We build distribution equipment for power companies, housing estates and small works.
We need a compact prefabricated box substation, delivered complete, that feeds 400 V from a 10 kV ring.

1. Volume: 200 a year.
2. Transformer: 630 kVA, 10/0.4 kV, 50 Hz, Dyn11, off-load taps ±2 x 2.5 %. Full load continuously with outside air up to 35 °C.
3. 10 kV side: two ring cables and the transformer. Ring current 500 A; fault current 20 kA for 1 s; 75 kV impulse.
4. 400 V side: six feeders of 200 A, and at least 80 kvar of automatic power factor correction. The energy meter must be readable with all doors shut.
5. Site: it stands on our flat plinth, 4500 x 2200 mm, 200 to 300 mm above ground. Cables rise through it. We will build an oil pit of 500 litres wherever you need it.
6. Height: 2.9 m at most above the plinth. Width on the lorry: 2.55 m at most, the road limit.
7. Lifting: in one piece, 6 t at most, from a spreader with four vertical slings that share the load. No lifting gear may stand out afterwards.
8. Outdoor use, IP33 on the plinth.
9. Staff switch from outside, with at most 250 N on any lever.
10. Nobody may open a 10 kV cable compartment, or get to the transformer, unless that 10 kV circuit is earthed. With the outer doors open, a finger must not reach live metal.
11. A short circuit in the transformer must disconnect all three phases by itself. Staff must also be able to trip it by hand.
12. Hot gas from an arc in the 10 kV gear must not come out toward the operator.
13. The transformer must be exchangeable by crane with the walls standing.

The maker has sheet-metal, welding, machining, coating, winding, resin casting and assembly shops, and the usual suppliers of extrusions, castings, mouldings, forgings, porcelain and electrical units.

**Design reasoning**

**What plinth, road and crane leave**

The base takes the plinth's full 4500 x 2200 mm. The road allows 2550 mm, so the roof may overhang by 125 mm a side, which makes 2450 mm. The crane's 6 t decides the housing. In 80 mm concrete, the floor, the roof and the 14 m² of wall without doors would weigh 34 m² x 0.08 m x 2.4 t/m³ = 6.5 t, more than the whole limit. So the housing is a welded steel base, an aluminium frame and light sandwich panels.

**Two rooms back to back**

The 10 kV line-up is three cubicles of 750 mm, the 400 V board is 3210 mm long, and the transformer room needs 1110 mm. In one row that is 6570 mm, which is too long. An indoor aisle of 800 mm beside a 760 mm board and 900 mm cubicles needs 2460 mm, which is too deep. So the transformer takes the left end. The board faces the front doors, the cubicles face the rear doors, and a steel partition stands between them. Staff work from outside.

**Lifting it by the base**

Four S355 rods, 60 mm in diameter, slide 250 mm out of the base. They sit 107 and 3490 mm from the left end, because the centre of mass lies near 1680 mm. At 6 t a left rod carries 15.8 kN. With the sling at the very end, 15.8 kN x 250 mm / 21 200 mm³ = 186 MPa, against a yield of about 335 MPa. Pushed in, the outer 6 mm end plate of each rod lies in a hole of the 7 mm channel web, so no rod stands out.

**The transformer and its heat**

Each LV phase has 23 turns of foil, 400 x 0.8 mm, at 231 V, or 10.04 V a turn. The delta side then needs 10 000 / 10.04 = 996 turns; the coil has 1046, for the +5 % tap. The foil carries 909 A / 320 mm² = 2.8 A/mm².

Losses are estimated at 7.8 kW. The plain tank walls offer about 3.4 m². Hollow folded fins add 24 m², so that they give off at most 330 W/m². The room must lose the same heat. Natural draught over 1 m at 13 K gives about 0.5 Pa, so at most 0.9 m/s through the 0.14 m² of slots in the end louvres: 0.12 m³/s. Carrying 7.8 kW at 13 K takes 0.5 m³/s. Two fans, each rated 900 m³/h, therefore stand behind the end louvres, started by a thermostat.

The floor under the fins is slotted. It lets spilt oil down into the pit, and cool air up where the plinth has openings. The buyer must be asked for low, screened ones: all the room's louvres sit near 1.9 m, too high to feed the fins.

**Switching 10 kV with one lever**

Each cubicle has a rotary switch in a cast epoxy shell filled with SF6. One rotor serves closed, open and earthed, so it cannot be closed and earthed at once. A hand is too slow to part contacts under load. The lever therefore turns a star cam against a sprung roller and stores 24 J. The pinion lags the shaft by 30°, so the contacts part only after the cam has passed its tip, under the spring alone. The cam peaks at about 70 N m, or 113 N on a lever of 0.62 m.

**Clearing a fault**

A circuit breaker with relays would need a tripping supply just when the 400 V may have collapsed. Striker fuses carry their own energy. Any striker lifts an insulating comb, which unlatches a second spring and opens all three phases. A coil releases the same latch from a stop button or the gate switch. Resetting this spring is the hardest pull on the lever.

**Who may reach in**

A disc on each operating shaft holds the cable door's hook until the switch is earthed. A pawl then keeps it earthed while the door is open. A second earthing switch, linked to the feeder's rotor, earths the lower ends of the fuses. The key that locks the feeder on earth is the only one that opens the mesh gate before the transformer. Behind the board's doors, screwed shields cover the bars.

Flaps in the cubicles' backs and tops lead arc gas into a duct and up through the ceiling. A baffle closes that duct toward the operator.

**Processes at 200 a year**

- Cabinets, partitions, roof sheets and mechanism plates are laser-cut, and folded where needed. This asks for relieved corners and open bends, and no press tools.
- Frame members are 6063 extrusions. Their hollow sections include the fin that doors seal on. One corner section serves both hands, turned end for end.
- Switch shells and rotors are epoxy poured over their copper. Resin fills the space behind earth combs and horns, so that the cores draw straight.
- The core is sheared strip, stacked. Coils are wound.
- Bars are sawn copper, drilled, and bent where needed.
- Breakers, meters, capacitors, fuses, fans, outer door hinges, locks, arresters and oil gauges are bought.

**Order of assembly**

Weld the base with its floors and rods. Stand the corner posts and mullions. Set the cubicles, the board, the partitions and the filled transformer, and connect them. Fit sills, walls and head rails, then doors and lighting. The roof goes on last as one piece.

**Check against the brief**

1. Volume: the processes suit 200 a year; not costed.
2. Transformer: ratio and taps met by the turns. Full load at 35 °C is to be tested. The screen slots before each fan leave only about 0.04 m² open, so the true air flow may fall short of the fans' rating. Even that rating only just gives the 0.5 m³/s, so stronger fans must be chosen to move it through screen and louvre; they may be louder.
3. 10 kV side: the switches' fixed knives carry 500 A / 224 mm² = 2.2 A/mm². In a double earth fault, a ring unit's 150 mm² earth lead carries 87 % of 20 kA, or 116 A/mm² for 1 s; PVC-covered copper bears 143. Busbars stand 170 mm apart. Heating, 20 kA for 1 s through switches and busbars, fault making and impulse are to be tested.
4. 400 V side: ratings met; heating is to be tested. There are six 250 A feeder breakers, and a seventh for the capacitors. Three 40 kvar, 450 V capacitors give 3 x 40 x (400/450)² = 95 kvar at 400 V, against 80. A window in the outer leaf and a pane in the inner door line up with the meter's display.
5. Site: met; 4500 x 2200 mm, and about 420 litres of oil for a pit of 500.
6. Size: met; 2565 mm high of 2900, 2450 mm wide of 2550.
7. Lifting: the estimates run from 4.6 to 5.1 t with oil, to be confirmed by weighing. The rods hold at 6 t; their brackets, welds and joists are to be proof-loaded. The rods end flush, but the roof's own two lugs stay 70 mm above its sheet: missed there. They must become removable, with a rain-tight cap over each opening, and their new fastening be proof-loaded.
8. IP33: ventilation slots are 2.2 mm against a 2.5 mm probe. The whole housing and the rain test are to be tested.
9. Lever force: to be tested. Resetting the trip takes an estimated 152 N m, or 245 N, which leaves almost no margin. The lever bar must be lengthened, and the shaft and stop pin checked for the greater torque.
10. Access: both earthing interlocks are met. The gate's slots are 10 mm wide and stop a 12 mm finger. The gap above the gate starts 2.19 m over the ground on the lowest plinth, but bare 400 V links lie only 0.6 m from the gate's top edge, and bare 10 kV terminals 0.8 m; reach over it is to be tested, and so is the board with a test finger. Both lie within an arm's length, so fixed mesh like the gate's must close the gap.
11. Tripping: provided by striker and button, to be tested. The button needs the transformer's own 230 V; without it, staff open the switch by the lever.
12. Arc: to be tested; only a type test can prove it. The roof space has slots in both soffits, and the rear ones open down over the operator. Those must first be closed, and the gas given another way out.
13. Exchange: met, if the 400 V links, their support and the fans are unscrewed first; past the fan motors the fins would have only 15 mm. The roof lifts off, and the rear skid only hooks under a keeper, so no holding-down bolt lies behind the tank.

Known weak spots remain. SF6 is restricted in a growing number of markets; the buyer must say whether it is allowed where these will stand, and if not, the switch needs another gas. The main breaker is not interlocked with the gate, so back-feed from the 400 V side must be excluded by procedure. The breaker must get a lock that frees its key only when it is locked open, and the gate must need that key too, and hold it while open. The tank is sealed warm, and its fins are drawn in by cold oil; the lowest permitted temperature is still to be set by test.

The model that follows has none of these six changes yet: fans, roof lugs, lever bar, mesh, soffit slots and breaker lock. All six must be made before its release.

design.py (build123d, millimetres) builds the pieces and their assembly, and ends with product, the parts list, where each made piece names the folder of its shop programs. Its other words: bodies: what moves as one, the first standing still; joins: how the copies of a body hold; joints: a tree, each at 0 in the pose drawn; stops: copies that meet at the end of a range; loops: pins that close a linkage; couples: gears, screws, belts and cables; followers: pushed along until they touch; springs: their two ends; order: each copy with the way it comes from, and how far; show: about six seconds of the product at work; limbs: a latch, tab or flap that bends as part of its piece; yearly: how many are made in a year; spec: the ratings, loads, sizes and flows of such a product; drives: what moves each axis; tools: tool points with their payload; harnesses: wires and cables with their ends, holds and runs, cut to length; fills: oil, gas, sand, potting or vacuum in a vessel, not drawn. Part 1 of 8:

FILE: design.py
"""Prefabricated compact substation, 630 kVA, 10/0.4 kV.

The origin is the front left corner of the base, on the floor. The transformer room takes the left end;
the LV room (front) and the MV room (rear) lie back to back beside it.
"""
from collections import defaultdict
from functools import cache
from math import acos, atan2, cos, degrees, hypot, pi, radians, sin, sqrt, tan

from build123d import *


X, Y, Z = Vector(1, 0, 0), Vector(0, 1, 0), Vector(0, 0, 1)
MIN, MID, MAX = Align.MIN, Align.CENTER, Align.MAX
ON, UNDER = (MID, MID, MIN), (MID, MID, MAX)


def spread(pitch, count):
    """Evenly spaced places about 0."""
    return [pitch * (k - (count - 1) / 2) for k in range(count)]


# Standard fasteners. Conical washers under the bolts of current joints, and toothed washers under the others, are left undrawn
HEXAGONS = {5: (8, 3.5, 4.7), 6: (10, 4, 5.2), 8: (13, 5.3, 6.8), 10: (16, 6.4, 8.4), 12: (18, 7.5, 10.8), 16: (24, 10, 14.8), 30: (46, 18.7, 15)}  # across flats, head, nut
PAN_HEADS = {3: (5.6, 2.4), 4.2: (8, 3.5), 4.8: (9.1, 4), 5: (9.5, 3.7), 5.5: (10.5, 4.6), 6: (12, 4.6)}  # across, high
CLEARANCE = {3: 3.4, 4.2: 4.5, 4.8: 5.2, 5: 5.5, 5.5: 6, 6: 6.6, 8: 9, 10: 11, 12: 13.5, 16: 17.5}
COARSE_CLEARANCE = {6: 7}  # ISO 273 coarse, where the screws of one piece stand metres apart
PITCH = {5: 0.8, 6: 1, 8: 1.25, 10: 1.5, 12: 1.75, 16: 2}
PILOT = {4.2: 3.2, 4.8: 3.7, 5.5: 4.3}
RIVET_PLAY = 0.1
TRAY_R, BAR_BEND = 3, 1.5  # inside radius of folded trays; that of copper bars, in thicknesses

# Base
LENGTH, WIDTH = 4500, 2200
BASE_H, BASE_FLANGE, BASE_WALL = 140, 60, 7
JOIST_H, JOIST_FLANGE, JOIST_WALL, JOIST_PITCH = 126, 53, 6, 760
CROSS_X, SPINE_Y = 1110, 1000  # the two partitions
JOIST_XS = [CROSS_X + JOIST_PITCH * k for k in range(4)]
FLOOR_T = 6
FLOOR = BASE_WALL + JOIST_H + FLOOR_T
LIFT_D, LIFT_OUT, LIFT_HEAD_D, LIFT_HEAD_T, LIFT_BEVEL = 60, 250, 90, 6, 5
LIFT_BORE, LIFT_SPAN, LIFT_IN, LIFT_PLATE_T, LIFT_PLATE_R = 61, 300, 100, 10, 15
LIFT_XS = (BASE_WALL + LIFT_IN, JOIST_XS[-1] + LIFT_IN)  # beside the left end and the last joist, so that the centre of mass lies between them, near their middle
SPIGOT, SPIGOT_H, TUBE_T = 40, 120, 2
BEARER_PAD, ANCHOR_HOLE, ANCHOR_PITCH, ANCHOR_IN = (720, 40, 20), 18, 1340, 90
ANCHORS = [(x, side * (WIDTH / 2 - ANCHOR_IN)) for side in (-1, 1) for x in spread(ANCHOR_PITCH, 4)[side > 0:]]  # from the middle; none behind the transformer

# Frame: every member has a fin at the back, for wall panels and door seals
DEPTH, FIN, FIN_T, PROFILE_T = 55, 20, 3, 2
POST_LEG, POST_R, MULLION = 130, 45, 45
SILL_H, HEAD_H, WALL_TOP = 25, 90, 2305
SILL_GRID = 25  # of the sills' screws, so that opposite channels are alike
SILL_TOP, HEAD_Z = BASE_H + SILL_H, WALL_TOP - HEAD_H
FIN_FACE = DEPTH - FIN_T
CLEAT_LEG, CLEAT_H, CLEAT_T, CLEAT_R = 130, HEAD_H + 45, 5, 6
CLEAT_RIVET_ZS = (WALL_TOP - SILL_H / 2, HEAD_Z + 15)  # each rivet bears 5 kN in shear and 2.5 in pull; a wind of 34 m/s gives 1 and 1.3
ROOF_PIN, ROOF_PIN_AT, ROOF_BOLT_Z = (24, 75), (260, PROFILE_T + 12.5), HEAD_Z + 35
BEAD, BEAD_T, WALL_PLAY, WALL_SCREW_DOWN = 15, 1.5, 2, 500  # the walls stand in grooves between bead and fin
WALL_Z = SILL_TOP - BEAD
PANEL_T, SKIN_T, SEAM = 50, 0.5, 1.5
FOAM_T, FOAM_BACK, FOAM_R = PANEL_T - 2 * SKIN_T, 2.5, 8

# Leaves
GAP, EDGE, EDGE_WEB, EDGE_T = 8, 27, 3, 1.5
LIP_W, LIP_T = 21, 3  # behind the edge of the leaf that locks
LEAF_Z, LEAF_H, LEAF_PROUD = 170, 2040, 8
LEAF_T = PANEL_T + 2 * EDGE_T
LEAF_MID = LEAF_Z + LEAF_H / 2
NARROW, WIDE, PLAIN = 504, 915, 786
REAR_LEAF = 1190
NARROW_SEAM, PLAIN_SEAM = -35, 28  # joints of the outer skin, from the leaf's middle
SEAM_FOLD, SEAM_GROOVE = 8, (4, 9)  # there both sheets are folded in, and bedded in sealant in a groove of the foam (width, depth)
HINGE_ZS, HINGE_L, KNUCKLE_D, HINGE_OUT = (425, 1500, 1945), 140, 14, 15
FLAG_W, FLAG_T, HINGE_PIN_D, HINGE_PIN_L = 52, 3, 8, 40
HINGE_SCREW, HINGE_DOWELS, HINGE_DOWEL = (24, 35), ((12, 10), (12, 60)), (6, 3)  # from the flag's end and the hinge's middle
SEAL_W, SEAL_T = 12, 10  # squeezed to 7
FOLD_SEAL = (10.8, 8)  # squeezed to the gap, behind the hinges of a folding leaf
FRONT_POST = DEPTH + 2 * NARROW + 3 * GAP
REAR_POST = POST_LEG + 2 * REAR_LEAF + 3 * GAP
SPANS = {  # side, from and to along it, as seen from outside
    "Transformer": ("front", DEPTH, FRONT_POST),
    "LV": ("front", FRONT_POST + MULLION, LENGTH - DEPTH),
    "MV": ("rear", POST_LEG, REAR_POST),
    "Rear": ("rear", REAR_POST + MULLION, LENGTH - POST_LEG),
    "End": ("left", DEPTH, WIDTH - POST_LEG),
}
SPAN = {name: end - start for name, (_, start, end) in SPANS.items()}
END_PANEL = (SPAN["End"] / 2 - WALL_PLAY, WALL_TOP - SILL_H - WALL_PLAY - WALL_Z)  # two lined foam boards lie behind the skin of each wall
REAR_PANEL = (SPAN["Rear"] / 2 - WALL_PLAY, HEAD_Z - WALL_PLAY - WALL_Z)

# Locks and stays
LOCK_W, LOCK_H, LOCK_T, LOCK_IN, LOCK_Z = 90, 185, 10, 81, 1215
SPINDLE_UP, LEVER_L, LEVER_OUT, LEVER_PIVOT = 55, 125, 25, 8
LOCK_BODY, LOCK_SCREWS, LOCK_SQUARE = (54, 150), ((21, -45), (-21, -115)), 8
SPINDLE_Z = LOCK_Z + SPINDLE_UP
CRANK, LINK_T, LINK_PIN_D, LINK_PLAY, CAM_T, CAM_DEEP = 25, 8, 10, 0.3, 6, 55.5
ROD_W, GUIDE_IN, TONGUE_L, TONGUE_W, RAMP_L, RAMP = 24, 52, 100, 28, 12, 18
GUIDE_D, GUIDE_NECK, GUIDE_HEAD, KEYHOLE_D, KEYHOLE_BACK = 16, 8, (11.5, 3), 12, 14
GUIDE_PLATE, GUIDE_STRIP = (240, 135, 4), 30  # its two pads, and the strip between them
PIN_THREAD, PIN_RELIEF, PIN_HEAD, PIN_SLOT = 6, (4.6, 1), (15, 3), (1.6, 1.5)
ROD_UP, ROD_DOWN = LEAF_Z + LEAF_H + 2 - SPINDLE_Z - CRANK, SPINDLE_Z - CRANK - LEAF_Z + 2
GUIDE_YS, GUIDE_POCKET = (CRANK + ROD_UP - GUIDE_IN, GUIDE_IN - CRANK - ROD_DOWN), (10, 8)
SWING, STAY_Z, STAY_IN, STAY_POST = 90, 190, 104, (50, (24, 3), (14, 12))  # the post: inward from the hinge; foot, seat and pin
STAYS = {"Transformer": (120, 245), "LV": (260, 390), "MV": (400, 600)}  # the post's place along the wall, from the hinge; the arm's length
TRACK_IN, TRACK_Z, TRACK_T, TRACK_H, TRACK_ENDS = 90, 209, 4, 60, (60, 20)
STAY_THREAD, STAY_RELIEF, STAY_NECK, STAY_COLLAR, STAY_HEAD = 8, (6.2, 1), 12, (17, 4), (24, 4)
BOLT_THROW, BOLT_FLANGE = 25, 2.5
FOLDS = (180, 175)  # a folding leaf meets its carrier: a plain one, one with a lock

# Louvres, window, signs
LOUVRE_H, DOOR_LOUVRE_W, END_LOUVRE_W, LOUVRE_RIM, LOUVRE_LAP = 365, 435, 495, 40, 20
DOOR_LOUVRE_Z, END_LOUVRE_Z, END_LOUVRE_YS = 1897, 1887, (1435, 625)
SLATS, SLAT_PITCH, SLAT_T, SCREEN_T = 6, 47, 1.2, 1
SLAT_L, SLAT_SLOPE, SLAT_BACK, SLAT_LAND, SLAT_MARGIN = 34, 45, 25, 10, 6  # the sheet that the slats are folded from
WINDOW_W, WINDOW_H, WINDOW_RIM, WINDOW_LAP, WINDOW_X, WINDOW_Z = 515, 655, 32, 10, 78, 1227
PANE_T, MESH_SLOT = 5, 2.2  # the slots stop the 2.5 probe of IP3X
SIGN, SIGN_Z, SIGN_T = (235, 312), 1451, 1
ROOM_PLATE, ROOM_PLATE_Z, NAME_PLATE, NAME_PLATE_Z = (222, 155), 1530, (222, 165), 1697

# Roof
EAVE_Z, FASCIA, RISE, OVERHANG, ROOF_T = 2280, 180, 105, 125, 1.5
ROOF_L, ROOF_HALF = LENGTH + 2 * OVERHANG, WIDTH / 2 + OVERHANG
ROOF_R = 8  # of the fascia's two long bends
ROOF_SLOPE = degrees(atan2(RISE, ROOF_HALF))
LUG_X, LUG_W, LUG_H, LUG_T, LUG_EYE, LUG_Z = 2705, 95, 70, 8, 40, 2506
LUG_FOOT = WALL_TOP + 6  # it reaches down through the sheet to the roof ring
RING, RAFTER_T, RAFTER_PITCH, CEILING_T, WOOL_T = 50, 2, 1097, 1, 50
CEILING_FLAP_Y = 130  # over the backs of the MV cubicles
RING_L, RING_W = LENGTH - 2 * (DEPTH - RING), WIDTH - 2 * (DEPTH - RING)

# Partitions, guard, inner doors and room services
PARTITION_H, PARTITION_T, PARTITION_LIP = 2210, 1.5, 30
SPINE_TRAY = (LENGTH - BASE_FLANGE - CROSS_X) / 2
CASE_T, INNER_T, INNER_DEEP, INNER_Z = 2, 1.5, 24, 150  # cabinet sheet; inner doors: sheet, depth, lower edge
BARREL, BARREL_H, BARREL_BORE, LATCH_IN, LATCH_CAM_T = 16, 40, 8, 45, 5
PINTLE_D, PINTLE_L, PINTLE_OUT, PINTLE_PLAY = 12, 24, 12, 0.25
GATE_Y, GATE_W, GATE_H, GATE_POST, GATE_AXIS = 175, 812, 1700, 113, 980
GATE_TONGUE, GATE_TONGUE_ZS, GATE_PLAY, GATE_LOCK = (40, 24), spread(1200, 2), 2, (24, 21)  # the lock's barrel: across, and across its flats
GLAND_HOLE, MV_CABLE_D, MV_CABLE_Z, MV_CABLE_YS = 63.4, 24, 2000, (1270, 1480, 1690)
LV_OPENING, RING_HOLE, RING_OPENING, RING_PLATE = (680, 140), 100, 140, 200
GLAND_T, RING_CLEAT_BACK, RING_CLEAT_Z, RING_CLEAT_BOLTS = 3, 112, 80, 120
GATE_SWITCH, GATE_SWITCH_Y, GATE_SWITCH_Z, GATE_SWITCH_SEAT, GATE_SWITCH_SCREWS = (30, 60, 32), -5, INNER_Z + GATE_H - 40, 10, (25, 20)
GATE_SWITCH_TRAVEL, GATE_SWITCH_COLLAR = (-2, 5), (12, 16)  # from where the shut gate holds the plunger; its collar behind the mouth
EARTH_BAR, EARTH_BAR_X, EARTH_BAR_YS, EARTH_BOSS_L = (3200, 40, 8), 2775, (790, 1175), 28
FAN_D, FAN_PLATE, FAN_DEEP = 280, 340, 80

# LV board, from its front left foot: metering, incoming, feeder and capacitor bays
BOARD_X, BOARD_Y, BAY, BOARD_D, BOARD_H, JAMB = 1170, 190, 790, 760, 1950, 50
BOARD_L, TOP_R = 4 * BAY + JAMB, 5
BAY_DOOR_W, BAY_DOOR_H = 764, 1730
BUS_W, BUS_T, SUPPORT_T = 60, 10, 10
LANES, LINK_Z, LANE_WINDOW = (370, 470, 570, 670), 1300, (360, 100)  # incoming L1, L2, L3, N
INCOMING_FROM, INCOMING_TO = 985 - BOARD_X, 2 * BAY + 20
MAIN_Y, MAIN_ZS, MAIN_FROM, MAIN_TO = 455, (980, 880, 780), BAY - 30, 3 * BAY + 280
MAIN_PLAY, MAIN_RELIEF = (1.2, 0.2), 9  # in their supports, at each face and at each edge; the reliefs for their corners
NEUTRAL_Z, NEUTRAL_X, NEUTRAL_TO, BOND_X = 380, 2 * BAY - 120, 3 * BAY + 20, BAY + 150
ACB, ACB_X, ACB_Y, ACB_Z, ACB_POLES = (340, 260, 400), 1.5 * BAY + 25, 30, 930, spread(95, 3)
ACB_UPPER, ACB_LOWER, ACB_PALM, ACB_FASCIA = 1210, 1070, 55, (240, 280)
MCCB, MCCB_Z, MCCB_PITCH, MCCB_POLES, MCCB_PAD, MCCB_SCREW = (105, 165, 68), 600, 118, spread(35, 3), 24, 72
FEEDERS, FEEDER_Y, FEEDER_LINK, CABLE_RAIL_Z = 6, 380, (20, 5), 260
FEEDER_SHIFT = -20  # from the bay's middle, so that the cables pass on both sides of a joist
LV_GLANDS = (BOARD_X + 2.5 * BAY + FEEDER_SHIFT, BOARD_Y + FEEDER_Y - MCCB_PAD)
NEUTRAL_LUGS = [2.5 * BAY + FEEDER_SHIFT + x - (MAIN_FROM + NEUTRAL_TO) / 2 for x in spread(MCCB_PITCH, FEEDERS)]
METER, METER_X, METER_Z, METER_Y = (170, 260, 80), 370, 1230, 110
DISPLAY_UP, PANE_OPENING = 60, (160, 100)
RAIL_L, RAIL_H, RAIL_Z, RAIL_XS = 660, 7.5, 870, (-230, -168, -131, -94, 0, 292, 188)
STRIP_WAYS, STRIP_PITCH = 24, 6.2
CT_XS, TAP_OFF_X, DOOR_LOOM_IN, CONTACTOR_Y, CONTACTOR_Z = spread(200, 3), 100, 110, 220, 1400
LOOM_Y, LOOM_Z, LOOM_RAIL_Y, LOOM_RAIL, BRIDGE_Z, BRIDGE_T = 70, 1750, 100, (80, 25, 3), 1530, 0.8  # the control wiring
SHIELDS = {  # bay, face, lower and upper edge
    "Metering shield": (0, METER_Y + 30, RAIL_Z + 530, BOARD_H - 4),
    "Lower breaker shield": (1, ACB_Y + ACB[1] / 2 + 60, 8, ACB_Z - 32),
    "Feeder shield": (2, FEEDER_Y - MCCB[2] - 14, MCCB_Z + 40, BOARD_H - 4),
    "Busbar shield": (3, FEEDER_Y - MCCB[2] - 14, MCCB_Z + 40, MCCB_Z + 480),
}
SHIELD_PLAY, SHIELD_GAP = 0.5, 1.5  # so that a shield can be swung out of its bay; round the breakers
BREAKER_SHIELD, BREAKER_COVER, COVER_LAP, COVER_UP = (LOOM_RAIL_Y + 38, ACB_Z, BOARD_H - 4), (680, 660), 25, 6
CONTACTOR_PLATE, BANK_X = (CONTACTOR_Z - 330, BOARD_H - 4), -1.5 * MCCB_PITCH
SPACER_X, SPACER_TENON, TAP_FUSE, ACB_NOSE = -100, 200, (22, 62), 58
CONTROLLER, CONTROLLER_WALL, CONTROLLER_SEAT, CONTROLLER_H = (120, 72, 1.6), 2, 10, 46
CONTROLLER_PORTS = ((-37.5, 1, 24), (37.5, -1, 14))  # for the wires of its two terminals: x, side and width
TEST_WAYS, TEST_PITCH = 9, 8.2
CAN_D, CAN_H, CAN_PITCH, CAN_Y, CAN_Z = 136, 280, 200, 140, 200
PHASES = ("L1", "L2", "L3", "N")
INSTRUMENTS = {  # on each bay's door: piece, place and cut-out (IEC 61554, IEC 60947-5-1)
    "Metering": [("Pilot lamp", 480, z, 22.5) for z in (950, 1010, 1070)],
    "Incoming": [("Panel meter", 420, 1650, 92, 92)],
    "Feeder": [],
    "Capacitor": [("Power factor controller", 420, 1650, 138, 138)],
}

# MV cubicles, each from the middle of its front foot: transformer feeder and two ring units
CUBICLE_W, CUBICLE_D, CUBICLE_H, CUBICLE_LIP, MV_FRONT = 750, 900, 1850, 40, 2000
CUBICLE_XS = [2425 + k * CUBICLE_W for k in range(3)]
CUBICLES = ("feeder", "ring 1", "ring 2")
PHASE_PITCH, SWITCH_Z, DRIVE_WALL, SHELF_Z = 210, 1300, 138, 1135
PHASE_YS = [520 + y for y in spread(PHASE_PITCH, 3)]
CABLE_DOOR_W, CABLE_DOOR_H, CABLE_PANE_UP, COVER_Z, COVER_SCREWS, HOOK_T = 700, 980, 250, 1135, CUBICLE_W - 44, 3
CUBICLE_FOOT, TOP_LAP, TICK = 45, 32, (12, 2.4)
MV_BUS = (2 * CUBICLE_W + 60, 40, 8)
CUBICLE_LUGS = [(x, MV_FRONT - EARTH_BAR_YS[1], EARTH_BAR[2]) for x in (20, 260)]  # on the earth bar: the earth comb; the cable screens and the earthing fork
ARC_FLAP, ARC_FLAP_WEB = (440, 240), 30  # in the ceiling; they fold open at 0.7 kPa
BACK_FLAP, BACK_FLAP_XS, BACK_FLAP_Z, BACK_FLAP_WEB = (90, 840), spread(120, 4), 640, 10  # they fold square at 0.9 kPa, in a duct 97 deep
HOOD_H, HOOD_LAP = WALL_TOP + RING - CEILING_T - FLOOR - 2, 25
BAR_T, BAR_W, BAR_LIFT, BAR_HOOK, BAR_SPIGOT, BAR_GRIP = 6, 24, 15, (14, 20, 12), 8, (20, 60, 600)  # the hook: depth, neck and nose; the grip: reach, length and height
BAR_STUD_ZS = [INNER_Z + CABLE_DOOR_H / 2 + z for z in spread(600, 2)]
SLEEVE, FLAG_PANE_AT, COVER_FOOT, ROD_NOTCH = (48, 42), (-49, 0, SWITCH_Z + 15), (660, 66), ((-170, -86), 43)
INDICATOR, INDICATOR_AT, WALL_SCREW = (96, 48, 40), (-260, 1340), (-300, DRIVE_WALL, SWITCH_Z - 34)

# Load switch, about its shaft at the middle pole, with z toward the front
SHELL_R, SHELL_WALL, SHELL_HALF, SHELL_END, SHELL_FLANGE = 115, 12, 340, 20, (330, 15, 720)
BOSS_TOP, TERMINAL_D, TERMINAL_TOP, PALM_L, STEM_R = 200, 30, 215, 55, SHELL_R - 2
BLADE_R, BLADE_W, KNIFE_R, KNIFE_W, KNIFE_T, COMB_T = 100, 30, 80, 28, 8, 25  # the blade leaves its knife at 20.6 degrees
FORK_R, FORK_LEAD = 32, 2.5
JAW_LEAF, JAW_BEND, JAW_LIFT, JAW_R, JAW_FREE, JAW_SADDLE = (16, 1.5), 6, 5, 88, 5, 24  # leaves set 5 degrees further than they sit: 80 N on each jaw
ROTOR_D, SHAFT_D, SHAFT_FLATS, BUSH_D, STEP_ANGLE = 56, 25, 20, 45, 60
JOURNAL_D, JOURNAL_FLATS, JOURNAL_PLAY = 20, 16, 0.09
SHAFT_PLAY, SHAFT_ROOT, TONGUE, SEAL_GROOVE = 0.05, 50, (12, 8, 1.8), (SHAFT_D + 4.8, 10, 4)
FLANGE_BOLT_D, FLANGE_BOLT_HEAD, FLANGE_BOLT_TIP, FLANGE_BOLT_RELIEF = 16, (22, 6), (10, 14), (7.7, 2)
DECK_OPENING, DECK_FRAME_T = (2 * (SHELL_R + SHELL_WALL) + 6, 2 * SHELL_HALF + 6), 10
COMB_STUD = (SHELL_R + 36, COMB_T / 2, PHASE_PITCH / 2)  # on the tail's lower face, which keeps lug and lead away from the busbars
RIB_R, RIB_T = SHELL_R - 7, 16  # the resin that holds each horn
SENSOR_COLLAR, SENSOR_YS, SENSOR_T, SENSOR_TAB, SENSOR_TAIL = (50, 16), (128, 158), 0.8, (6.3, 10), (60, 41, 22)  # across and corner radius; where its tail bends
ROTOR_HALF = SHELL_HALF - SHELL_END - 2
DRIVE_AHEAD = PHASE_YS[1] - DRIVE_WALL

# Its mechanism, about the same shaft, from the front of the drive wall
# The lever charges the spring (24 J) through the star cam on the operating shaft. The pinion lags 30 degrees behind that shaft,
# so that the contacts part 11 degrees, and meet 19 degrees, after dead centre, under the spring alone.
# A lug on the interlock disc ends each stroke toward open on a catch, which must be lifted by hand before the shaft can go on.
MODULE, WHEEL_TEETH, PINION_TEETH, GEAR_Z, GEAR_T, BACKLASH, END_PLAY = 4, 30, 24, 8, 9.8, 0.1, 0.2  # gears and cams are plate, ground 0.1 on each face
CENTRES = MODULE * (WHEEL_TEETH + PINION_TEETH) / 2
EARTHED = 180  # of the operating shaft: 0 closed, 90 open, 180 earthed
PINION_LAG = EARTHED - 2 * STEP_ANGLE * WHEEL_TEETH / PINION_TEETH
DRIVE_PLATE_T, PILLAR_L, BEARING_D = 6, 50, 28
STOP_R, STOP_D, STOP_FOOT, STOP_SPIGOT = 38, 20, (38, 1.5), 16  # 250 N on the lever put 5200 N on this pin
FRONT_PLATE_Z = DRIVE_PLATE_T + PILLAR_L
STAR_TIP, STAR_ROOT, STAR_T, ROLLER_D, ROLLER_W = 47, 24, 11.8, 22, 12
STAR_CAM_Z, ROLLER_STUD = GEAR_Z + GEAR_T + END_PLAY, (10, 21)
ROLLER_OUT = STAR_ROOT + ROLLER_D / 2 / cos(atan2(STAR_TIP - STAR_ROOT * sqrt(2), STAR_TIP))
ARM_L, ARM_W, ARM_T, ARM_Z, PIVOT_D = 190, 32, 10, 31, 16
ARM_PLAY = (0.1, 0.6)  # behind and before an arm, whose plate is rolled to 0.45; its turned spacer keeps the trip arm behind the hook
ARM_SPACER_Z = ARM_Z + ARM_T + ARM_PLAY[1]
SPRING_D, SPRING_WIRE, SPRING_L, SPRING_FREE, SPRING_COILS = 35, 6, 110, 128, 11
SEAT_OUT = ROLLER_OUT + ARM_W / 2 + SPRING_L
SHAFTS, DRIVE_PLATE = ((0, 0), (0, -CENTRES)), ((-200, 130), (-158, 105))
PILLARS = ((-ROLLER_OUT, ARM_L - CENTRES), (-150, -140), (110, -140))
DISC_D, DISC_T, DISC_GRIP, DISC_Z, FLAG_Z = 154, 6, 0.08, 64, 128
CATCH_R, CATCH_NOSE, CATCH_LIFT, CATCH_BEND, CATCH_BAR, CATCH_GRIP = 82, (10, 4), 9, 16, (6, 40), (10, 25)  # the nose: width, half its bite; the bar's edges; the grip: width, length
CATCH_L = sqrt(CENTRES ** 2 - CATCH_R ** 2)
CATCH_SLOPE, CATCH_END = -degrees(acos(CATCH_R / CENTRES)), 102
OPEN = EARTHED / 2 - 7.5  # where the lug, coming from closed, meets the catch: two gaps of 27 in the gas
SHAFT_OUT, PADLOCK_HOLE = 24, 8
PAWL_PIVOT, PAWL_W, PAWL_DROP, PAWL_NOSE, PAWL_SWING = (-105, 10), 20, 235, (14, 8), 3.5
LOST_MOTION, LEVER_BAR = 45, (20, 660, 84)

# Fuses (IEC 60282-1, 292) in the feeder
FUSE_BODY, FUSE_D, CAP_D, CAP_L, CLIP_BACK, CLIP_T, CLIP_H = 292, 66, 45, 33, 35, 0.8, 30
CLIP_WRAP, CLIP_FREE = (35, 25), 5  # degrees: behind and before the cap's middle; jaws set further than they sit, 22 N on each
FUSE_X, FUSE_TAIL, BRACKET_T = KNIFE_T / 2 + CLIP_BACK, 95, 5
UPPER_CLIP_Z = SWITCH_Z - TERMINAL_TOP - PALM_L + 18
LOWER_CLIP_Z = UPPER_CLIP_Z - FUSE_BODY - CAP_L
INSULATOR_H, INSERT_D, INSERT_L, INSERT_GROOVE = 140, 24, 36, (19, 4)
INSULATOR_TOP = LOWER_CLIP_Z - CAP_L / 2 - HEXAGONS[12][1] - BRACKET_T
STRIKER_D, STRIKER_COLLAR, STRIKER_L, STRIKER_OUT, STRIKER_PROUD = 12, (16, 4), 35, 25, 0.5

# The feeder's second earthing switch, under the fuses, and its key lock, about its switch shaft
EARTH_KNIFE, EARTH_KNIFE_Y = (48, 14, 28), 20 + BAR_BEND * BRACKET_T  # on each fuse bracket: length, lower edge, height of its tip; its inner face
FORK_REACH, FORK_T, FORK_PRONG, FORK_PINCH, FORK_TAIL, FORK_ROOT = 215, 5, 8, 0.4, 80, 85  # each prong presses with 22 N
EARTHING_SHAFT, EARTHING_BEARINGS = (-230, INSULATOR_TOP + 8 - SWITCH_Z), (DRIVE_WALL - 860, 68)
EARTHING_CRANK, CRANK_Z, CRANK_DISC_R = 80, 76, 45
ROD_SLOPE = degrees(atan2(EARTHING_SHAFT[1], EARTHING_SHAFT[0]))
CRANK_SLOPE = ROD_SLOPE - 90 + STEP_ANGLE  # square to the rod in the middle of its swing
KEY_LOCK, KEY_LOCK_AT, KEY_BOLT_D, KEY_THROW, KEY_BARREL = (60, 44, 34), (52, 45), 16, 12, (38, 30)  # its mouth: radius and angle; its barrel: place and diameter

# The feeder's fuse trip, about its switch shaft
# A striker lifts the comb; the dog on the trip bar lifts the hook off the trip arm, whose spring (2800 N, 58 J) throws the trip cam from closed to open.
# The roller then lies in a pocket whose wall bars closing, and any rebound. Only the earthing stroke presses the arm back, and the hook keeps it only if no striker is out.
# That takes 150 N m, and is done 15 degrees before the earth contacts meet, so that the star cam's spring alone makes them.
# The mechanism is built and opened up tripped, when this spring is as slack as the other.
COMB_REACH, COMB_SLOPE, COMB_SPINE, COMB_FINGER = 252, 20, 50, (70, 30)
COMB_HALF, COMB_UNDER = PHASE_PITCH + COMB_FINGER[0] / 2, (SHAFT_FLATS - SHAFT_PLAY) / 2 + SUPPORT_T
TRIP_BAR, TRIP_BAR_SWING = (270, -130), 6.2
HANGER_Z, TRIP_NECK_Z = -DRIVE_AHEAD - COMB_HALF - GEAR_Z, COMB_HALF - DRIVE_AHEAD + 2
TRIP_BASE_R, TRIP_TOP_R, TRIP_RAMP, TRIP_POCKET = 26, 57, ((57, -9), (52, 5), (47.5, 11.5)), ((32.5, 32), (23, 32), (23, 70))  # radius and angle
RESET_FLANK, RESET_DWELL, TRIP_HEELS = (42, 74.5), (89, 131), (190, 280)
TRIP_X, TRIP_ARM_L, TRIP_SWING = TRIP_TOP_R + ROLLER_D / 2 - 1, 110, 18
LATCH_Z, LATCH_T, LATCH_BITE, TRIP_CAM_T = ARM_Z + ARM_T + 1, 5, 3, 7.8  # hook and cam share the roller's width
HOOK_BORE, HOOK_HUB_R, HOOK_OVER, DOG_REACH, DOG_LUG, DOG_T = 20, 26, 1, 52, 26, 4
HOOK_UNDER, HOOK_DROP = ROLLER_D / 2 + HOOK_OVER, degrees(HOOK_OVER / hypot(TRIP_BAR[0] - TRIP_X, TRIP_BAR[1]))  # the hook lies on the roller, just past centre
DOG_PLAY = 1  # degrees, so that a fuse which sits 3 high doesn't lift the hook
TRIP_SPRING_D, TRIP_SPRING_WIRE, TRIP_SPRING_L, TRIP_SPRING_FREE, TRIP_SPRING_COILS = 39, 7, 120, 165, 12
TRIP_SEAT_X, TRIP_SEAT_Y = TRIP_X + TRIP_ARM_L, TRIP_ARM_L + ARM_W / 2 + TRIP_SPRING_L
FEEDER_PILLARS = (PILLARS[0], (TRIP_X, TRIP_ARM_L), (180, -140))

# The feeder trips free of the lever, about its operating shaft
# The lever turns a loose hub, whose finger lies between the boss and the hook of a pawl on the shaft. It opens and earths by the boss, and closes by the hook.
# At the end of closing, long after dead centre, a fixed pin lifts the hook and stops the hub: the shaft can then trip while the lever stays, held or not.
# Turned on toward open, the finger passes under the hook again, which its spring pushes in.
CARRIER_T, HUB_T, HUB_D, HUB_L, HUB_BORE = 15, 10, SLEEVE[1] - 0.6, 28, (16, 20)
HUB_Z = DISC_Z + DISC_T + CARRIER_T + LINK_PLAY
LEVER_PAWL_AT, PAWL_BOSS, PAWL_PIN_D, PAWL_PIN_L, PAWL_LIFT, PAWL_SPARE = (36, -15), 13, 14, 14, 16, 2.5  # radius and angle
FINGER, FINGER_ROOT = (33, -61), 3.2
PAWL_HOOK = ((34.5, -30), (34.5, -47), (34.5, -64), (27.5, -64), (26.5, -92), (34, -116), (38, -112), (43, -68), (47, -24))
PAWL_HEEL = ((24, -12), (25.8, 14), (33, 14), (46, -5))
RELEASE_PIN, HUB_OVER = (12, -83), 10.5  # across, and its angle; from closed to where the hub meets it
PAWL_SPRING = (6, 0.6, 12, 20, 33)  # across, wire, coils, fitted and free length: 5 to 9 N, four times what the pawl's weight asks
PAWL_TAIL, SEAT_W, SEAT_D, SEAT_YS = (17, 30), 10, 6.5, (-4, 1, 5, 16, 25)  # its arm and angle when lifted; along the spring: the tail's back, seat and face, the lug's face and back

# Its shunt trip: the stop button, or opening the guard gate, feeds a coil that lifts the same hook (about 80 N)
HOOK_SLOPE = degrees(atan2(TRIP_BAR[1], TRIP_BAR[0] - TRIP_X))
TRIP_COIL, TRIP_COIL_AT, TRIP_COIL_STROKE, TRIP_COIL_HEAD = (40, 60), (-150, -8), 12, (24, 6)  # side and length; along and across the hook
STOP_BUTTON, STOP_STROKE, CONTROL_SOCKET = (290, 1700), 5, (45, 1790)  # on the drive cover; on the outlet side

# Transformer: x along its tank, y toward the HV side, z from the floor
TR_X, TR_Y, SKID_GAUGE, SKID = 570, 1150, 660, (760, 100, 48, 8)
TANK_L, TANK_W, TANK_H, TANK_T, TANK_FLOOR_T = 1160, 450, 1050, 1.5, 6
FIN_GAP, FIN_PITCH, FIN_RIM, SIDE_FINS, END_FINS = 6, 45, 10, (25, 170), (9, 230)  # count, depth
PAN_H, PAN_R, PAN_IN = 90, 9, 2  # the floor is folded up as a pan, whose inside lies so far within the walls
WALL_H, SKID_KEEPER = TANK_H - PAN_H, (740, 45, 34)  # the keeper: length, foot and nose
RIM_W, RIM_T, LID_GASKET_T, LID_T = 55, 12, 4, 8
LID_GASKET_W, GASKET_ROOM, GASKET_T, STEM_SEAL_T = 13, 18, 2, 6.5  # rubber is squeezed by a fifth, to these thicknesses
TANK_Z = SKID[2] + TANK_FLOOR_T
LID_Z = TANK_Z + TANK_H + RIM_T + LID_GASKET_T
LID_TOP = LID_Z + LID_T
CORE_STEPS = ((190, 31), (170, 52), (140, 71), (100, 86), (60, 95))  # width and half depth of each packet: 272 cm2 net, 1.66 T at 10.04 V a turn
LIMB_PITCH, CORE_WINDOW, CORE_FOOT, CORE_SHEET, COIL_BOARD_T, OIL_GROOVES = 365, 500, 36, 0.27, 40, (4, 80, 20, 8)  # grooves: count and pitch at each limb, width, depth
CORE_LAP, CORE_HALF, WINDOW_SILL = 10, CORE_STEPS[-1][1], TANK_Z + CORE_FOOT + CORE_STEPS[0][0]
COIL_H, COIL_BOARD_BORE = CORE_WINDOW - 2 * COIL_BOARD_T, 201
LV_COIL, BARRIER, HV_COIL = (206, 262), (269, 275), (282, 350)
LV_WINDING, HV_WINDING = (23, (400, 0.8)), (1046, 3)  # turns and conductor; the middle tap has 996 turns
LINING_T, FOOT_L, HANGER_PLAY = 3, TANK_W - 14, 1.5  # the hangers end short of both clamps, so that their bolts press the yoke
CLAMP_Y = CORE_HALF + LINING_T
CLAMP_L, CLAMP_GRIP, TIE_X, TIE_Y, HANGER_T = 1110, 2 * (CLAMP_Y + BASE_WALL), 520, 135, 25
LEAD_W, LEAD_T, LEAD_SHIFT, STAR_Y, STAR_Z = 50, 6, 30, -196, 575
START_BAR, FINISH_BAR = (103.5, 25), (130.5, 14)  # its outer face, from the limb's axis; its underside where it leaves, over the coil
LV_Y, LV_XS = -120, (*(x - LEAD_SHIFT for x in (-LIMB_PITCH, 0, LIMB_PITCH)), 450)
LV_HOLE, LV_STEM, LV_SHELL_H, LV_RING_H, LV_COLLAR = 56, 30, 60, 30, 12  # DIN 42530, 1 kV 1250 A
FLAG_FACE, FLAG_PALM, FLAG_HEEL, FLAG_WIDE, FLAG_FOOT, FLAG_SLIT = 16, 18, 21, 80, (-85, -50), 3
HV_Y, HV_PITCH, HV_HOLE, HV_STUDS, HV_H, HV_TAIL = 110, 300, 74, 123, 215, 70  # DIN 42531, 12 kV 250 A
HV_STEM, HV_HEAD, HV_THREAD = 12, (24, 6), 57
LV_SEAL, HV_SEAL = (39, 41.5), (23, 26)  # the ring on the plain shank of each stem, and its recess in the porcelain
LV_CAP, LV_CAP_SPIGOT = (66, 8), (40.5, 2)
ARRESTER_AT, ARRESTER_BAR, ARRESTER_H, ARRESTER_STUD = (100, 210), (2 * HV_PITCH + 50, 40, 20), 240, 16
LEAD_TOP = LID_Z - LV_RING_H - LV_COLLAR - WINDOW_SILL
LINK_XS = (770, 830, 890, 950)  # where the four links run toward the front
LINK_SPACER_Y, LINK_COMB_RIM = 1280, 40  # with the support at the partitions' joint, no span bears over 130 MPa at 52 kA peak
BUSHING_PLATE_W, FOOT_PLAY, DUCT_STICKS = 104, 4, (24, 8)  # sticks: count, width
FILLER, THERMOMETER, TAP_X, DRAIN = (-520, 140), (-520, -140), -150, (-540, 35)  # all toward the gate

# Wiring
RACK_X, RACK_W, RACK_H, RACK_TIES = 1595, 520, 1430, (1360, 1480)
LEAD_CLEAT = (950, 150, 22)
TIE_HOLE, WIRE_HOLE, LUG_PALM, TERMINATION_L, TERMINATION_UP = 6, 32, 4, 190, 10
CT_LEAD_Z, CT_RAIL_Y = LINK_Z + 170, (LANES[1] + LANES[2]) / 2
SERVICE_Z, SERVICE_YS = 2278, (160, 2040)  # lamp and fan cables, through the cross partition
TANK_EARTH_X, TANK_EARTH_Z, EARTH_BOLT_X = 820, 175, 1250
BOND_T, BOND_FOOT, BOND_H = 5, 30, 70  # from the side sheet to its bolt on the earth bar, and from there up to its stud
EARTH_NOTCH, EARTH_BOSS_D, EARTH_BOSS_IN = (EARTH_BAR[1] + 4, 4 * EARTH_BAR[2] + 4), 36, 90
CONTROL_EARTH = (EARTH_BOLT_X - BOARD_X, BOARD_D - 60, 2 * EARTH_BAR[2])
DECK_GROMMET, SENSOR = (-300, CUBICLE_D - 60, SWITCH_Z - SHELL_FLANGE[1]), (CROSS_X, 480, SERVICE_Z - 40)
BRAID_IN, BRAID_UP, DOOR_TAB_IN, DOOR_TAB_Z = 18, 900, 46, 560
CUT_LENGTHS = {  # of each harness: from end or hold to the next, in the order of its runs; holds in line need none
    "Capacitor supply": [500, 420, 287, 200, 200, 153, 154, 155],
    "Contactor link 1": [94],
    "Capacitor lead 1": [126, 605],
    "Contactor link 2": [94],
    "Capacitor lead 2": [126, 605],
    "Contactor link 3": [94],
    "Capacitor lead 3": [126, 605],
    "Controls": [156, 157, 157, 190, 294, 194, 319, 194, 358, 100, 100, 100, 409, 325, 36, 60, 85, 45, 339, 315, 314, 194, 316, 294, 194, 83, 90, 89, 112, 107, 88, 80, 75, 101, 107, 138,
        105, 371, 110, 403, 370, 203, 575, 203, 575, 203, 250, 230, 365, 238, 180, 122, 118, 233, 111, 111, 111, 171, 246],
    "HV lead U": [348, 165, 304, 180, 198],
    "Tap leads U": [321, 393],
    "HV lead V": [294, 165, 304, 107, 180],
    "Tap leads V": [321, 326],
    "HV lead W": [259, 165, 304, 107, 180],
    "Tap leads W": [321, 376],
    "MV cable U": [73, 815, 780, 810],
    "MV cable V": [73, 800, 780, 765],
    "MV cable W": [73, 825, 780, 735],
    "Tank earth 1": [414],
    "Tank earth 2": [424, 160],
    "transformer left door earth": [180],
    "transformer right door earth": [180],
    "LV left door earth": [180],
    "LV left fold earth": [420],
    "LV right door earth": [180],
    "LV right fold earth": [420],
    "MV left door earth": [180],
    "MV right door earth": [180],
    "Services": [84, 133, 131, 146, 495, 84, 121, 120, 114, 82, 260, 148, 102, 430, 125, 146, 330, 450, 121, 140, 145, 450, 330, 125, 320, 325, 520],
    "Shunt trip": [137, 150, 207, 134],
    "Arrester lead U": [130],
    "Arrester lead V": [130],
    "Arrester lead W": [130],
    "Transformer door switch": [125, 100],
    "LV door switch": [125, 75],
    "MV door switch": [125, 125],
    "guard gate earth": [230],
    **{f"{name} cable door earth": [365, 90] for name in CUBICLES},
    **{f"Voltage indicator {k}": [70, 70, 70, 280] for k in (1, 2)},
    **{f"Voltage indicator {k} earth": [165] for k in (1, 2)},
    "Earthing fork lead": [1030],
    "Cable screens": [207, 162, 114, 114, 114],
    "Cubicle earth 3": [231, 538, 563],
    "Cubicle earth 1": [231, 538, 563],
    "Cubicle earth 2": [231, 538, 563],
    "Fan controller": [76, 76, 110, 81],
    "Fan link": [315, 310],
}


# ---------------------------------------------------------------- shared features

HOLES = defaultdict(dict)  # piece: {(mouth, axis, diameter): depth}, as the fastenings call for them
TAPPED = defaultdict(set)  # those of them that have a thread


def drill(piece):
    """The screw and rivet holes of that piece."""
    sizes = defaultdict(list)
    for (mouth, axis, d), depth in HOLES[piece].items():
        sizes[d, depth].append(Plane(mouth, z_dir=axis))
    for (d, depth), mouths in sizes.items():
        with Locations(*mouths):
            Cylinder(d / 2, depth, align=UNDER, mode=Mode.SUBTRACT)


def polar(r, angle):
    return r * cos(radians(angle)), r * sin(radians(angle))


def grid(dx, dy, z=0, nx=2, ny=2):
    return [(x, y, z) for x in spread(dx, nx) for y in spread(dy, ny)]


def folded(corners, t, radii=None):
    """The section of bent sheet or bar: the metal lies to the left of the line through the corners; inside radii are t, or as given for all bends or for each."""
    radii, line = radii if isinstance(radii, list) else [radii or t] * len(corners), [Vector(c) for c in corners]
    ways = [(b - a).normalized() for a, b in zip(line, line[1:])]
    lefts = [Z.cross(w) for w in (ways[0], *ways, ways[-1])]
    other = [p + (a + b) * (t / (1 + a.dot(b))) for p, a, b in zip(line, lefts, lefts[1:])]
    with BuildSketch() as section:
        Polygon(*line, *other[::-1], align=None)
        for k in range(1, len(line) - 1):
            inner, outer = (other[k], line[k]) if ways[k - 1].cross(ways[k]).Z > 0 else (line[k], other[k])
            fillet(section.vertices().sort_by_distance(inner)[0], radii[k - 1])
            fillet(section.vertices().sort_by_distance(outer)[0], radii[k - 1] + t)
    return section.sketch


def channel(flange, height, wall):
    """Web on the y axis, flanges toward +x."""
    with BuildSketch() as section:
        Rectangle(flange, height, align=MIN)
        with Locations((wall, wall)):
            Rectangle(flange, height - 2 * wall, align=MIN, mode=Mode.SUBTRACT)
    return section.sketch


def box_tube(side, wall, align=MID):
    with BuildSketch() as section:
        outside = RectangleRounded(side, side, 2 * wall, align=align)
        with Locations(outside.center()):
            RectangleRounded(side - 2 * wall, side - 2 * wall, wall, mode=Mode.SUBTRACT)
    return section.sketch


def pierce(plane, depth, *cuts):
    """Cuts to that depth on both sides of the plane: (x, y, d) a hole, (x, y, w, h) a window, (x, y, w, h, pitch x, pitch y, nx, ny) a field of slots."""
    for x, y, *size in cuts:
        with Locations(plane.location * Pos(x, y)), GridLocations(*(size[2:] or (0, 0, 1, 1))):
            if len(size) == 1:
                Cylinder(size[0] / 2, 2 * depth, mode=Mode.SUBTRACT)
            else:
                Box(*size[:2], 2 * depth, mode=Mode.SUBTRACT)


def plate(piece, w, h, t, *cuts, r=0):
    """Flat sheet about the origin, from z = 0 to t."""
    with BuildPart() as part:
        with BuildSketch():
            RectangleRounded(w, h, r) if r else Rectangle(w, h)
        extrude(amount=t)
        pierce(Plane.XY, t, *cuts)
        drill(piece)
    return part.part


def disc(piece, d, t, bore=0):
    """A disc, ring, rod or tube, from z = 0 to t."""
    with BuildPart() as part:
        Cylinder(d / 2, t, align=ON)
        if bore:
            Hole(bore / 2)
        drill(piece)
    return part.part


def bar(piece, section, length, mitred=False):
    """A section (y, z) along x, about the origin; mitres shorten it toward +y."""
    with BuildPart() as part:
        extrude(Plane.YZ.offset(-length / 2) * section, length, dir=X)
        if mitred:
            for end in (-1, 1):
                split(bisect_by=Plane((end * length / 2, 0, 0), z_dir=(-end, -1, 0)))
        drill(piece)
    return part.part


def post(piece, section, height):
    """A section (x, y) from z = 0 up."""
    with BuildPart() as part:
        extrude(section, height, dir=Z)
        drill(piece)
    return part.part


def tray(piece, w, h, depth, t, *cuts, foot=None):
    """Sheet with four flanges toward -z and relieved corners; its face lies on z = 0. foot: where the flange at -y ends, if not with the others."""
    relief, foot = TRAY_R + 1.5 * t, foot or -depth
    low = -h / 2 + t * (foot > 0)
    with BuildPart() as part:
        for plane, corners, length in ((Plane.XZ, [(w / 2, -depth), (w / 2, 0), (-w / 2, 0), (-w / 2, -depth)], h), (Plane.YZ, [(h / 2, -depth), (h / 2, 0), (low, 0), (low, foot)], w)):
            extrude(plane * folded(corners, t, TRAY_R), length / 2 - relief, both=True)
        with GridLocations(w, h, 2, 2):
            Box(2 * relief, 2 * relief, 2 * depth, mode=Mode.SUBTRACT)
        pierce(Plane.XY, t, *cuts)
        drill(piece)
    return part.part


def turned(piece, *steps, start=0, bore=0):
    """Steps (diameter, length) along z, with chamfered ends."""
    with BuildPart() as part:
        z = start
        for d, length in steps:
            with Locations((0, 0, z)):
                Cylinder(d / 2, length, align=ON)
            z += length
        rims = part.edges().filter_by(GeomType.CIRCLE).sort_by(Axis.Z)
        chamfer([rims[0], rims[-1]], 0.5)
        if bore:
            Hole(bore / 2)
        drill(piece)
    return part.part


def block(x, y, z, mode=Mode.ADD):
    """A box between the limits x, y and z; one number is a width about 0."""
    limits = [v if isinstance(v, tuple) else (-v / 2, v / 2) for v in (x, y, z)]
    with Locations(tuple(min(v) for v in limits)):
        Box(*(abs(b - a) for a, b in limits), align=MIN, mode=mode)


def peg(x, y, z, d, length, way=Z, mode=Mode.ADD):
    """A cylinder from that point along way."""
    with Locations(Plane((x, y, z), z_dir=way)):
        Cylinder(d / 2, length, align=ON, mode=mode)


def thread(d, pitch, start, end, male=False):
    return {"male": male, "d": d, "pitch": pitch, "from": start, "to": end}


# ---------------------------------------------------------------- standard fasteners

def size_of(fastener):
    """A bolt M12x40 is 12 across and 40 long."""
    return [float(n) for n in fastener.split()[-1].lstrip("M").split("x")]


@cache
def make_bolt(d, length):
    flats, head, _ = HEXAGONS[d]
    with BuildPart() as part:
        with BuildSketch():
            RegularPolygon(flats / 2, 6, major_radius=False)
        extrude(amount=head)
        Cylinder(d / 2, length, align=UNDER)
    return part.part


@cache
def make_nut(d):
    flats, _, height = HEXAGONS[d]
    with BuildPart() as part:
        with BuildSketch():
            RegularPolygon(flats / 2, 6, major_radius=False)
            Circle(d / 2, mode=Mode.SUBTRACT)
        extrude(amount=height)
    return part.part


@cache
def make_screw(d, length):
    across, high = PAN_HEADS[d]
    with BuildPart() as part:
        Cylinder(across / 2, high, align=ON)
        fillet(part.edges().sort_by(Axis.Z)[-1], 0.4 * high)
        Cylinder(d / 2, length, align=UNDER)
        if d in PILOT:
            chamfer(part.edges().sort_by(Axis.Z)[0], 0.4 * d)
    return part.part


@cache
def make_rivet(d, grip):
    with BuildPart() as part:
        with BuildSketch(Plane.XZ):
            with BuildLine():
                Polyline((0.875 * d, 0), (d / 2, 0), (d / 2, -grip), (0.875 * d, -grip))
                RadiusArc((0.875 * d, -grip), (0, -grip - 0.6 * d), 0.94 * d)
                Line((0, -grip - 0.6 * d), (0, 0.6 * d))
                RadiusArc((0, 0.6 * d), (0.875 * d, 0), 0.94 * d)
            make_face()
        revolve(axis=Axis.Z)
    return part.part


@cache
def make_stud(d, length):
    return turned("Stud", (d, length), start=-length)


# ---------------------------------------------------------------- base

def make_base_side():
    return bar("Base side", channel(BASE_FLANGE, BASE_H, BASE_WALL), LENGTH, mitred=True)


def make_base_rear_side():
    return bar("Base rear side", channel(BASE_FLANGE, BASE_H, BASE_WALL), LENGTH, mitred=True)


def make_base_end():
    return bar("Base end", channel(BASE_FLANGE, BASE_H, BASE_WALL), WIDTH, mitred=True)


def make_joist():
    return bar("Joist", channel(JOIST_FLANGE, JOIST_H, JOIST_WALL), WIDTH - 2 * BASE_WALL)


def make_bearer():
    return bar("Bearer", channel(JOIST_FLANGE, JOIST_H, JOIST_WALL), CROSS_X - BASE_WALL)


def make_bearer_pad():
    """Under a bearer's flange, tapped for the transformer's bolts."""
    return plate("Bearer pad", *BEARER_PAD)


def make_lifting_bracket():
    """Its back is welded to a joist or to the left end of the base; the rod slides along z through both legs."""
    with BuildPart() as part:
        corners = [(-LIFT_D, 0), (LIFT_IN, 0), (LIFT_IN, LIFT_SPAN), (-LIFT_D, LIFT_SPAN)]
        extrude(Plane.XZ * folded(corners, LIFT_PLATE_T, LIFT_PLATE_R), JOIST_H / 2, both=True)
        Hole(LIFT_BORE / 2)
    return part.part


def make_lifting_rod():
    """The welds of the end plates lie flush in its bevels, so that the plates seat on the bracket."""
    with BuildPart() as part:
        Cylinder(LIFT_D / 2, LIFT_SPAN + LIFT_OUT, align=ON)
        chamfer(part.edges().filter_by(GeomType.CIRCLE), LIFT_BEVEL)
        drill("Lifting rod")
    return part.part

def make_rod_end_plate():
    return disc("Rod end plate", LIFT_HEAD_D, LIFT_HEAD_T)


def make_post_spigot():
    return post("Post spigot", box_tube(SPIGOT, TUBE_T), SPIGOT_H)


def make_transformer_floor():
    """Slots under the fins let cool air up, and spilt oil down: under this room the plinth has a walled, screened pit that holds the whole filling."""
    fields = [(side * 330, TR_Y - WIDTH / 2 + y, 200, 10, 0, 30, 1, count) for side in (-1, 1) for y, count in ((-620, 12), (0, 16), (620, 12))]
    return plate("Transformer floor", CROSS_X + 25 - BASE_FLANGE, WIDTH - 2 * BASE_FLANGE, FLOOR_T, *fields)


def make_lv_floor():
    x, y = (CROSS_X + 25 + LENGTH - BASE_FLANGE) / 2, (BASE_FLANGE + SPINE_Y) / 2
    return plate("LV floor", 2 * (LENGTH - BASE_FLANGE - x), SPINE_Y - BASE_FLANGE, FLOOR_T, (LV_GLANDS[0] - x, LV_GLANDS[1] - y, *LV_OPENING))


def make_mv_floor():
    x, y = (CROSS_X + 25 + LENGTH - BASE_FLANGE) / 2, (SPINE_Y + WIDTH - BASE_FLANGE) / 2
    entries = [(centre - x, MV_FRONT - PHASE_YS[1] - y, RING_OPENING, RING_OPENING) for centre in CUBICLE_XS[1:]]
    return plate("MV floor", 2 * (LENGTH - BASE_FLANGE - x), WIDTH - BASE_FLANGE - SPINE_Y, FLOOR_T, *entries,
                 (EARTH_BOLT_X - x, WIDTH - EARTH_BOSS_IN - EARTH_BAR[2] / 2 - y, EARTH_BAR[1] + 2, EARTH_BAR[2] + 3))


# ---------------------------------------------------------------- frame

def corner_post(piece, handed):
    """Rounded outside, with its long leg along y; the other hand is the same extrusion, end for end."""
    with BuildSketch() as section:
        for inset, back, mode in ((0, 0, Mode.ADD), (PROFILE_T, FIN_T, Mode.SUBTRACT)):
            with BuildLine():
                Polyline((POST_R, inset), (DEPTH - back, inset), (DEPTH - back, POST_LEG - back), (inset, POST_LEG - back), (inset, POST_R))
                CenterArc((POST_R, POST_R), POST_R - inset, 180, 90)
            make_face(mode=mode)
        with Locations((DEPTH, FIN_FACE)):
            Rectangle(FIN, FIN_T, align=MIN)
        with Locations((FIN_FACE, POST_LEG)):
            Rectangle(FIN_T, FIN, align=MIN)
        if handed:
            mirror(about=Plane((0, 0, 0), z_dir=X - Y), mode=Mode.REPLACE)
    fins = ((DEPTH, DEPTH + FIN), (0, DEPTH)), ((0, DEPTH), (POST_LEG, POST_LEG + FIN))
    return upright(piece, section.sketch, *(fin[::-1] if handed else fin for fin in fins))


def make_corner_post():
    return corner_post("Corner post", False)


def make_handed_corner_post():
    return corner_post("Handed corner post", True)


def make_mullion():
    with BuildSketch() as section:
        Rectangle(MULLION, DEPTH, align=(MID, MIN))
        with Locations((0, PROFILE_T)):
            Rectangle(MULLION - 2 * PROFILE_T, FIN_FACE - PROFILE_T, align=(MID, MIN), mode=Mode.SUBTRACT)
        with Locations((0, FIN_FACE)):
            Rectangle(MULLION + 2 * FIN, FIN_T, align=(MID, MIN))
    return upright("Mullion", section.sketch, *(((side * MULLION / 2, side * MULLION), (0, DEPTH)) for side in (-1, 1)))


def upright(piece, section, *fins):
    """The fins are cut back at both ends, where the rails butt in."""
    height = WALL_TOP - BASE_H
    with BuildPart() as part:
        extrude(section, height, dir=Z)
        for x, y in fins:
            block(x, y, (0, SILL_H + FIN), Mode.SUBTRACT)
            block(x, y, (height - HEAD_H - FIN, height), Mode.SUBTRACT)
        drill(piece)
    return part.part


def rail(piece, height, bead=0, fin=FIN):
    """A hollow rail with its fin toward +z; head rails hang upside down. That of a wall has a bead outside, which bears the wind's suction (0.9 N a mm)."""
    with BuildSketch() as section:
        Rectangle(DEPTH, height, align=MIN)
        with Locations((PROFILE_T, PROFILE_T)):
            Rectangle(FIN_FACE - PROFILE_T, height - 2 * PROFILE_T, align=MIN, mode=Mode.SUBTRACT)
        with Locations((FIN_FACE, height)):
            Rectangle(FIN_T, fin, align=MIN)
        if bead:
            Rectangle(BEAD_T, height + bead, align=MIN)
    return bar(piece, section.sketch, SPAN[piece.split()[0]])


def make_transformer_sill():
    return rail("Transformer sill", SILL_H)


def make_lv_sill():
    return rail("LV sill", SILL_H)


def make_mv_sill():
    return rail("MV sill", SILL_H)


def make_rear_sill():
    return rail("Rear sill", SILL_H - BEAD, BEAD, FIN + BEAD)


def make_end_sill():
    return rail("End sill", SILL_H - BEAD, BEAD, FIN + BEAD)


def make_transformer_head_rail():
    return rail("Transformer head rail", HEAD_H)


def make_lv_head_rail():
    return rail("LV head rail", HEAD_H)


def make_mv_head_rail():
    return rail("MV head rail", HEAD_H)


def make_rear_head_rail():
    return rail("Rear head rail", HEAD_H, BEAD)


def make_end_head_rail():
    return rail("End head rail", SILL_H, BEAD)


def make_corner_cleat():
    return post("Corner cleat", folded([(0, CLEAT_LEG), (0, 0), (CLEAT_LEG, 0)], CLEAT_T, CLEAT_R), CLEAT_H)


def make_flat_cleat():
    return plate("Flat cleat", CLEAT_LEG, CLEAT_H, CLEAT_T, r=5)


def seal(room):
    w, h = SPAN[room] - 2 * GAP, HEAD_Z - SILL_TOP - 2 * GAP
    return plate(f"{room} door seal", w, h, SEAL_T, (0, 0, w - 2 * SEAL_W, h - 2 * SEAL_W))


def make_transformer_door_seal():
    return seal("Transformer")


def make_lv_door_seal():
    return seal("LV")


def make_mv_door_seal():
    return seal("MV")


def make_fold_seal():
    return plate("Fold seal", *FOLD_SEAL, HEAD_Z - SILL_TOP - 2 * FIN)


# ---------------------------------------------------------------- sandwich panels

def louvre_opening(x, y, w):
    return x, y, w - 2 * LOUVRE_LAP + 1, LOUVRE_H - 2 * LOUVRE_LAP + 1
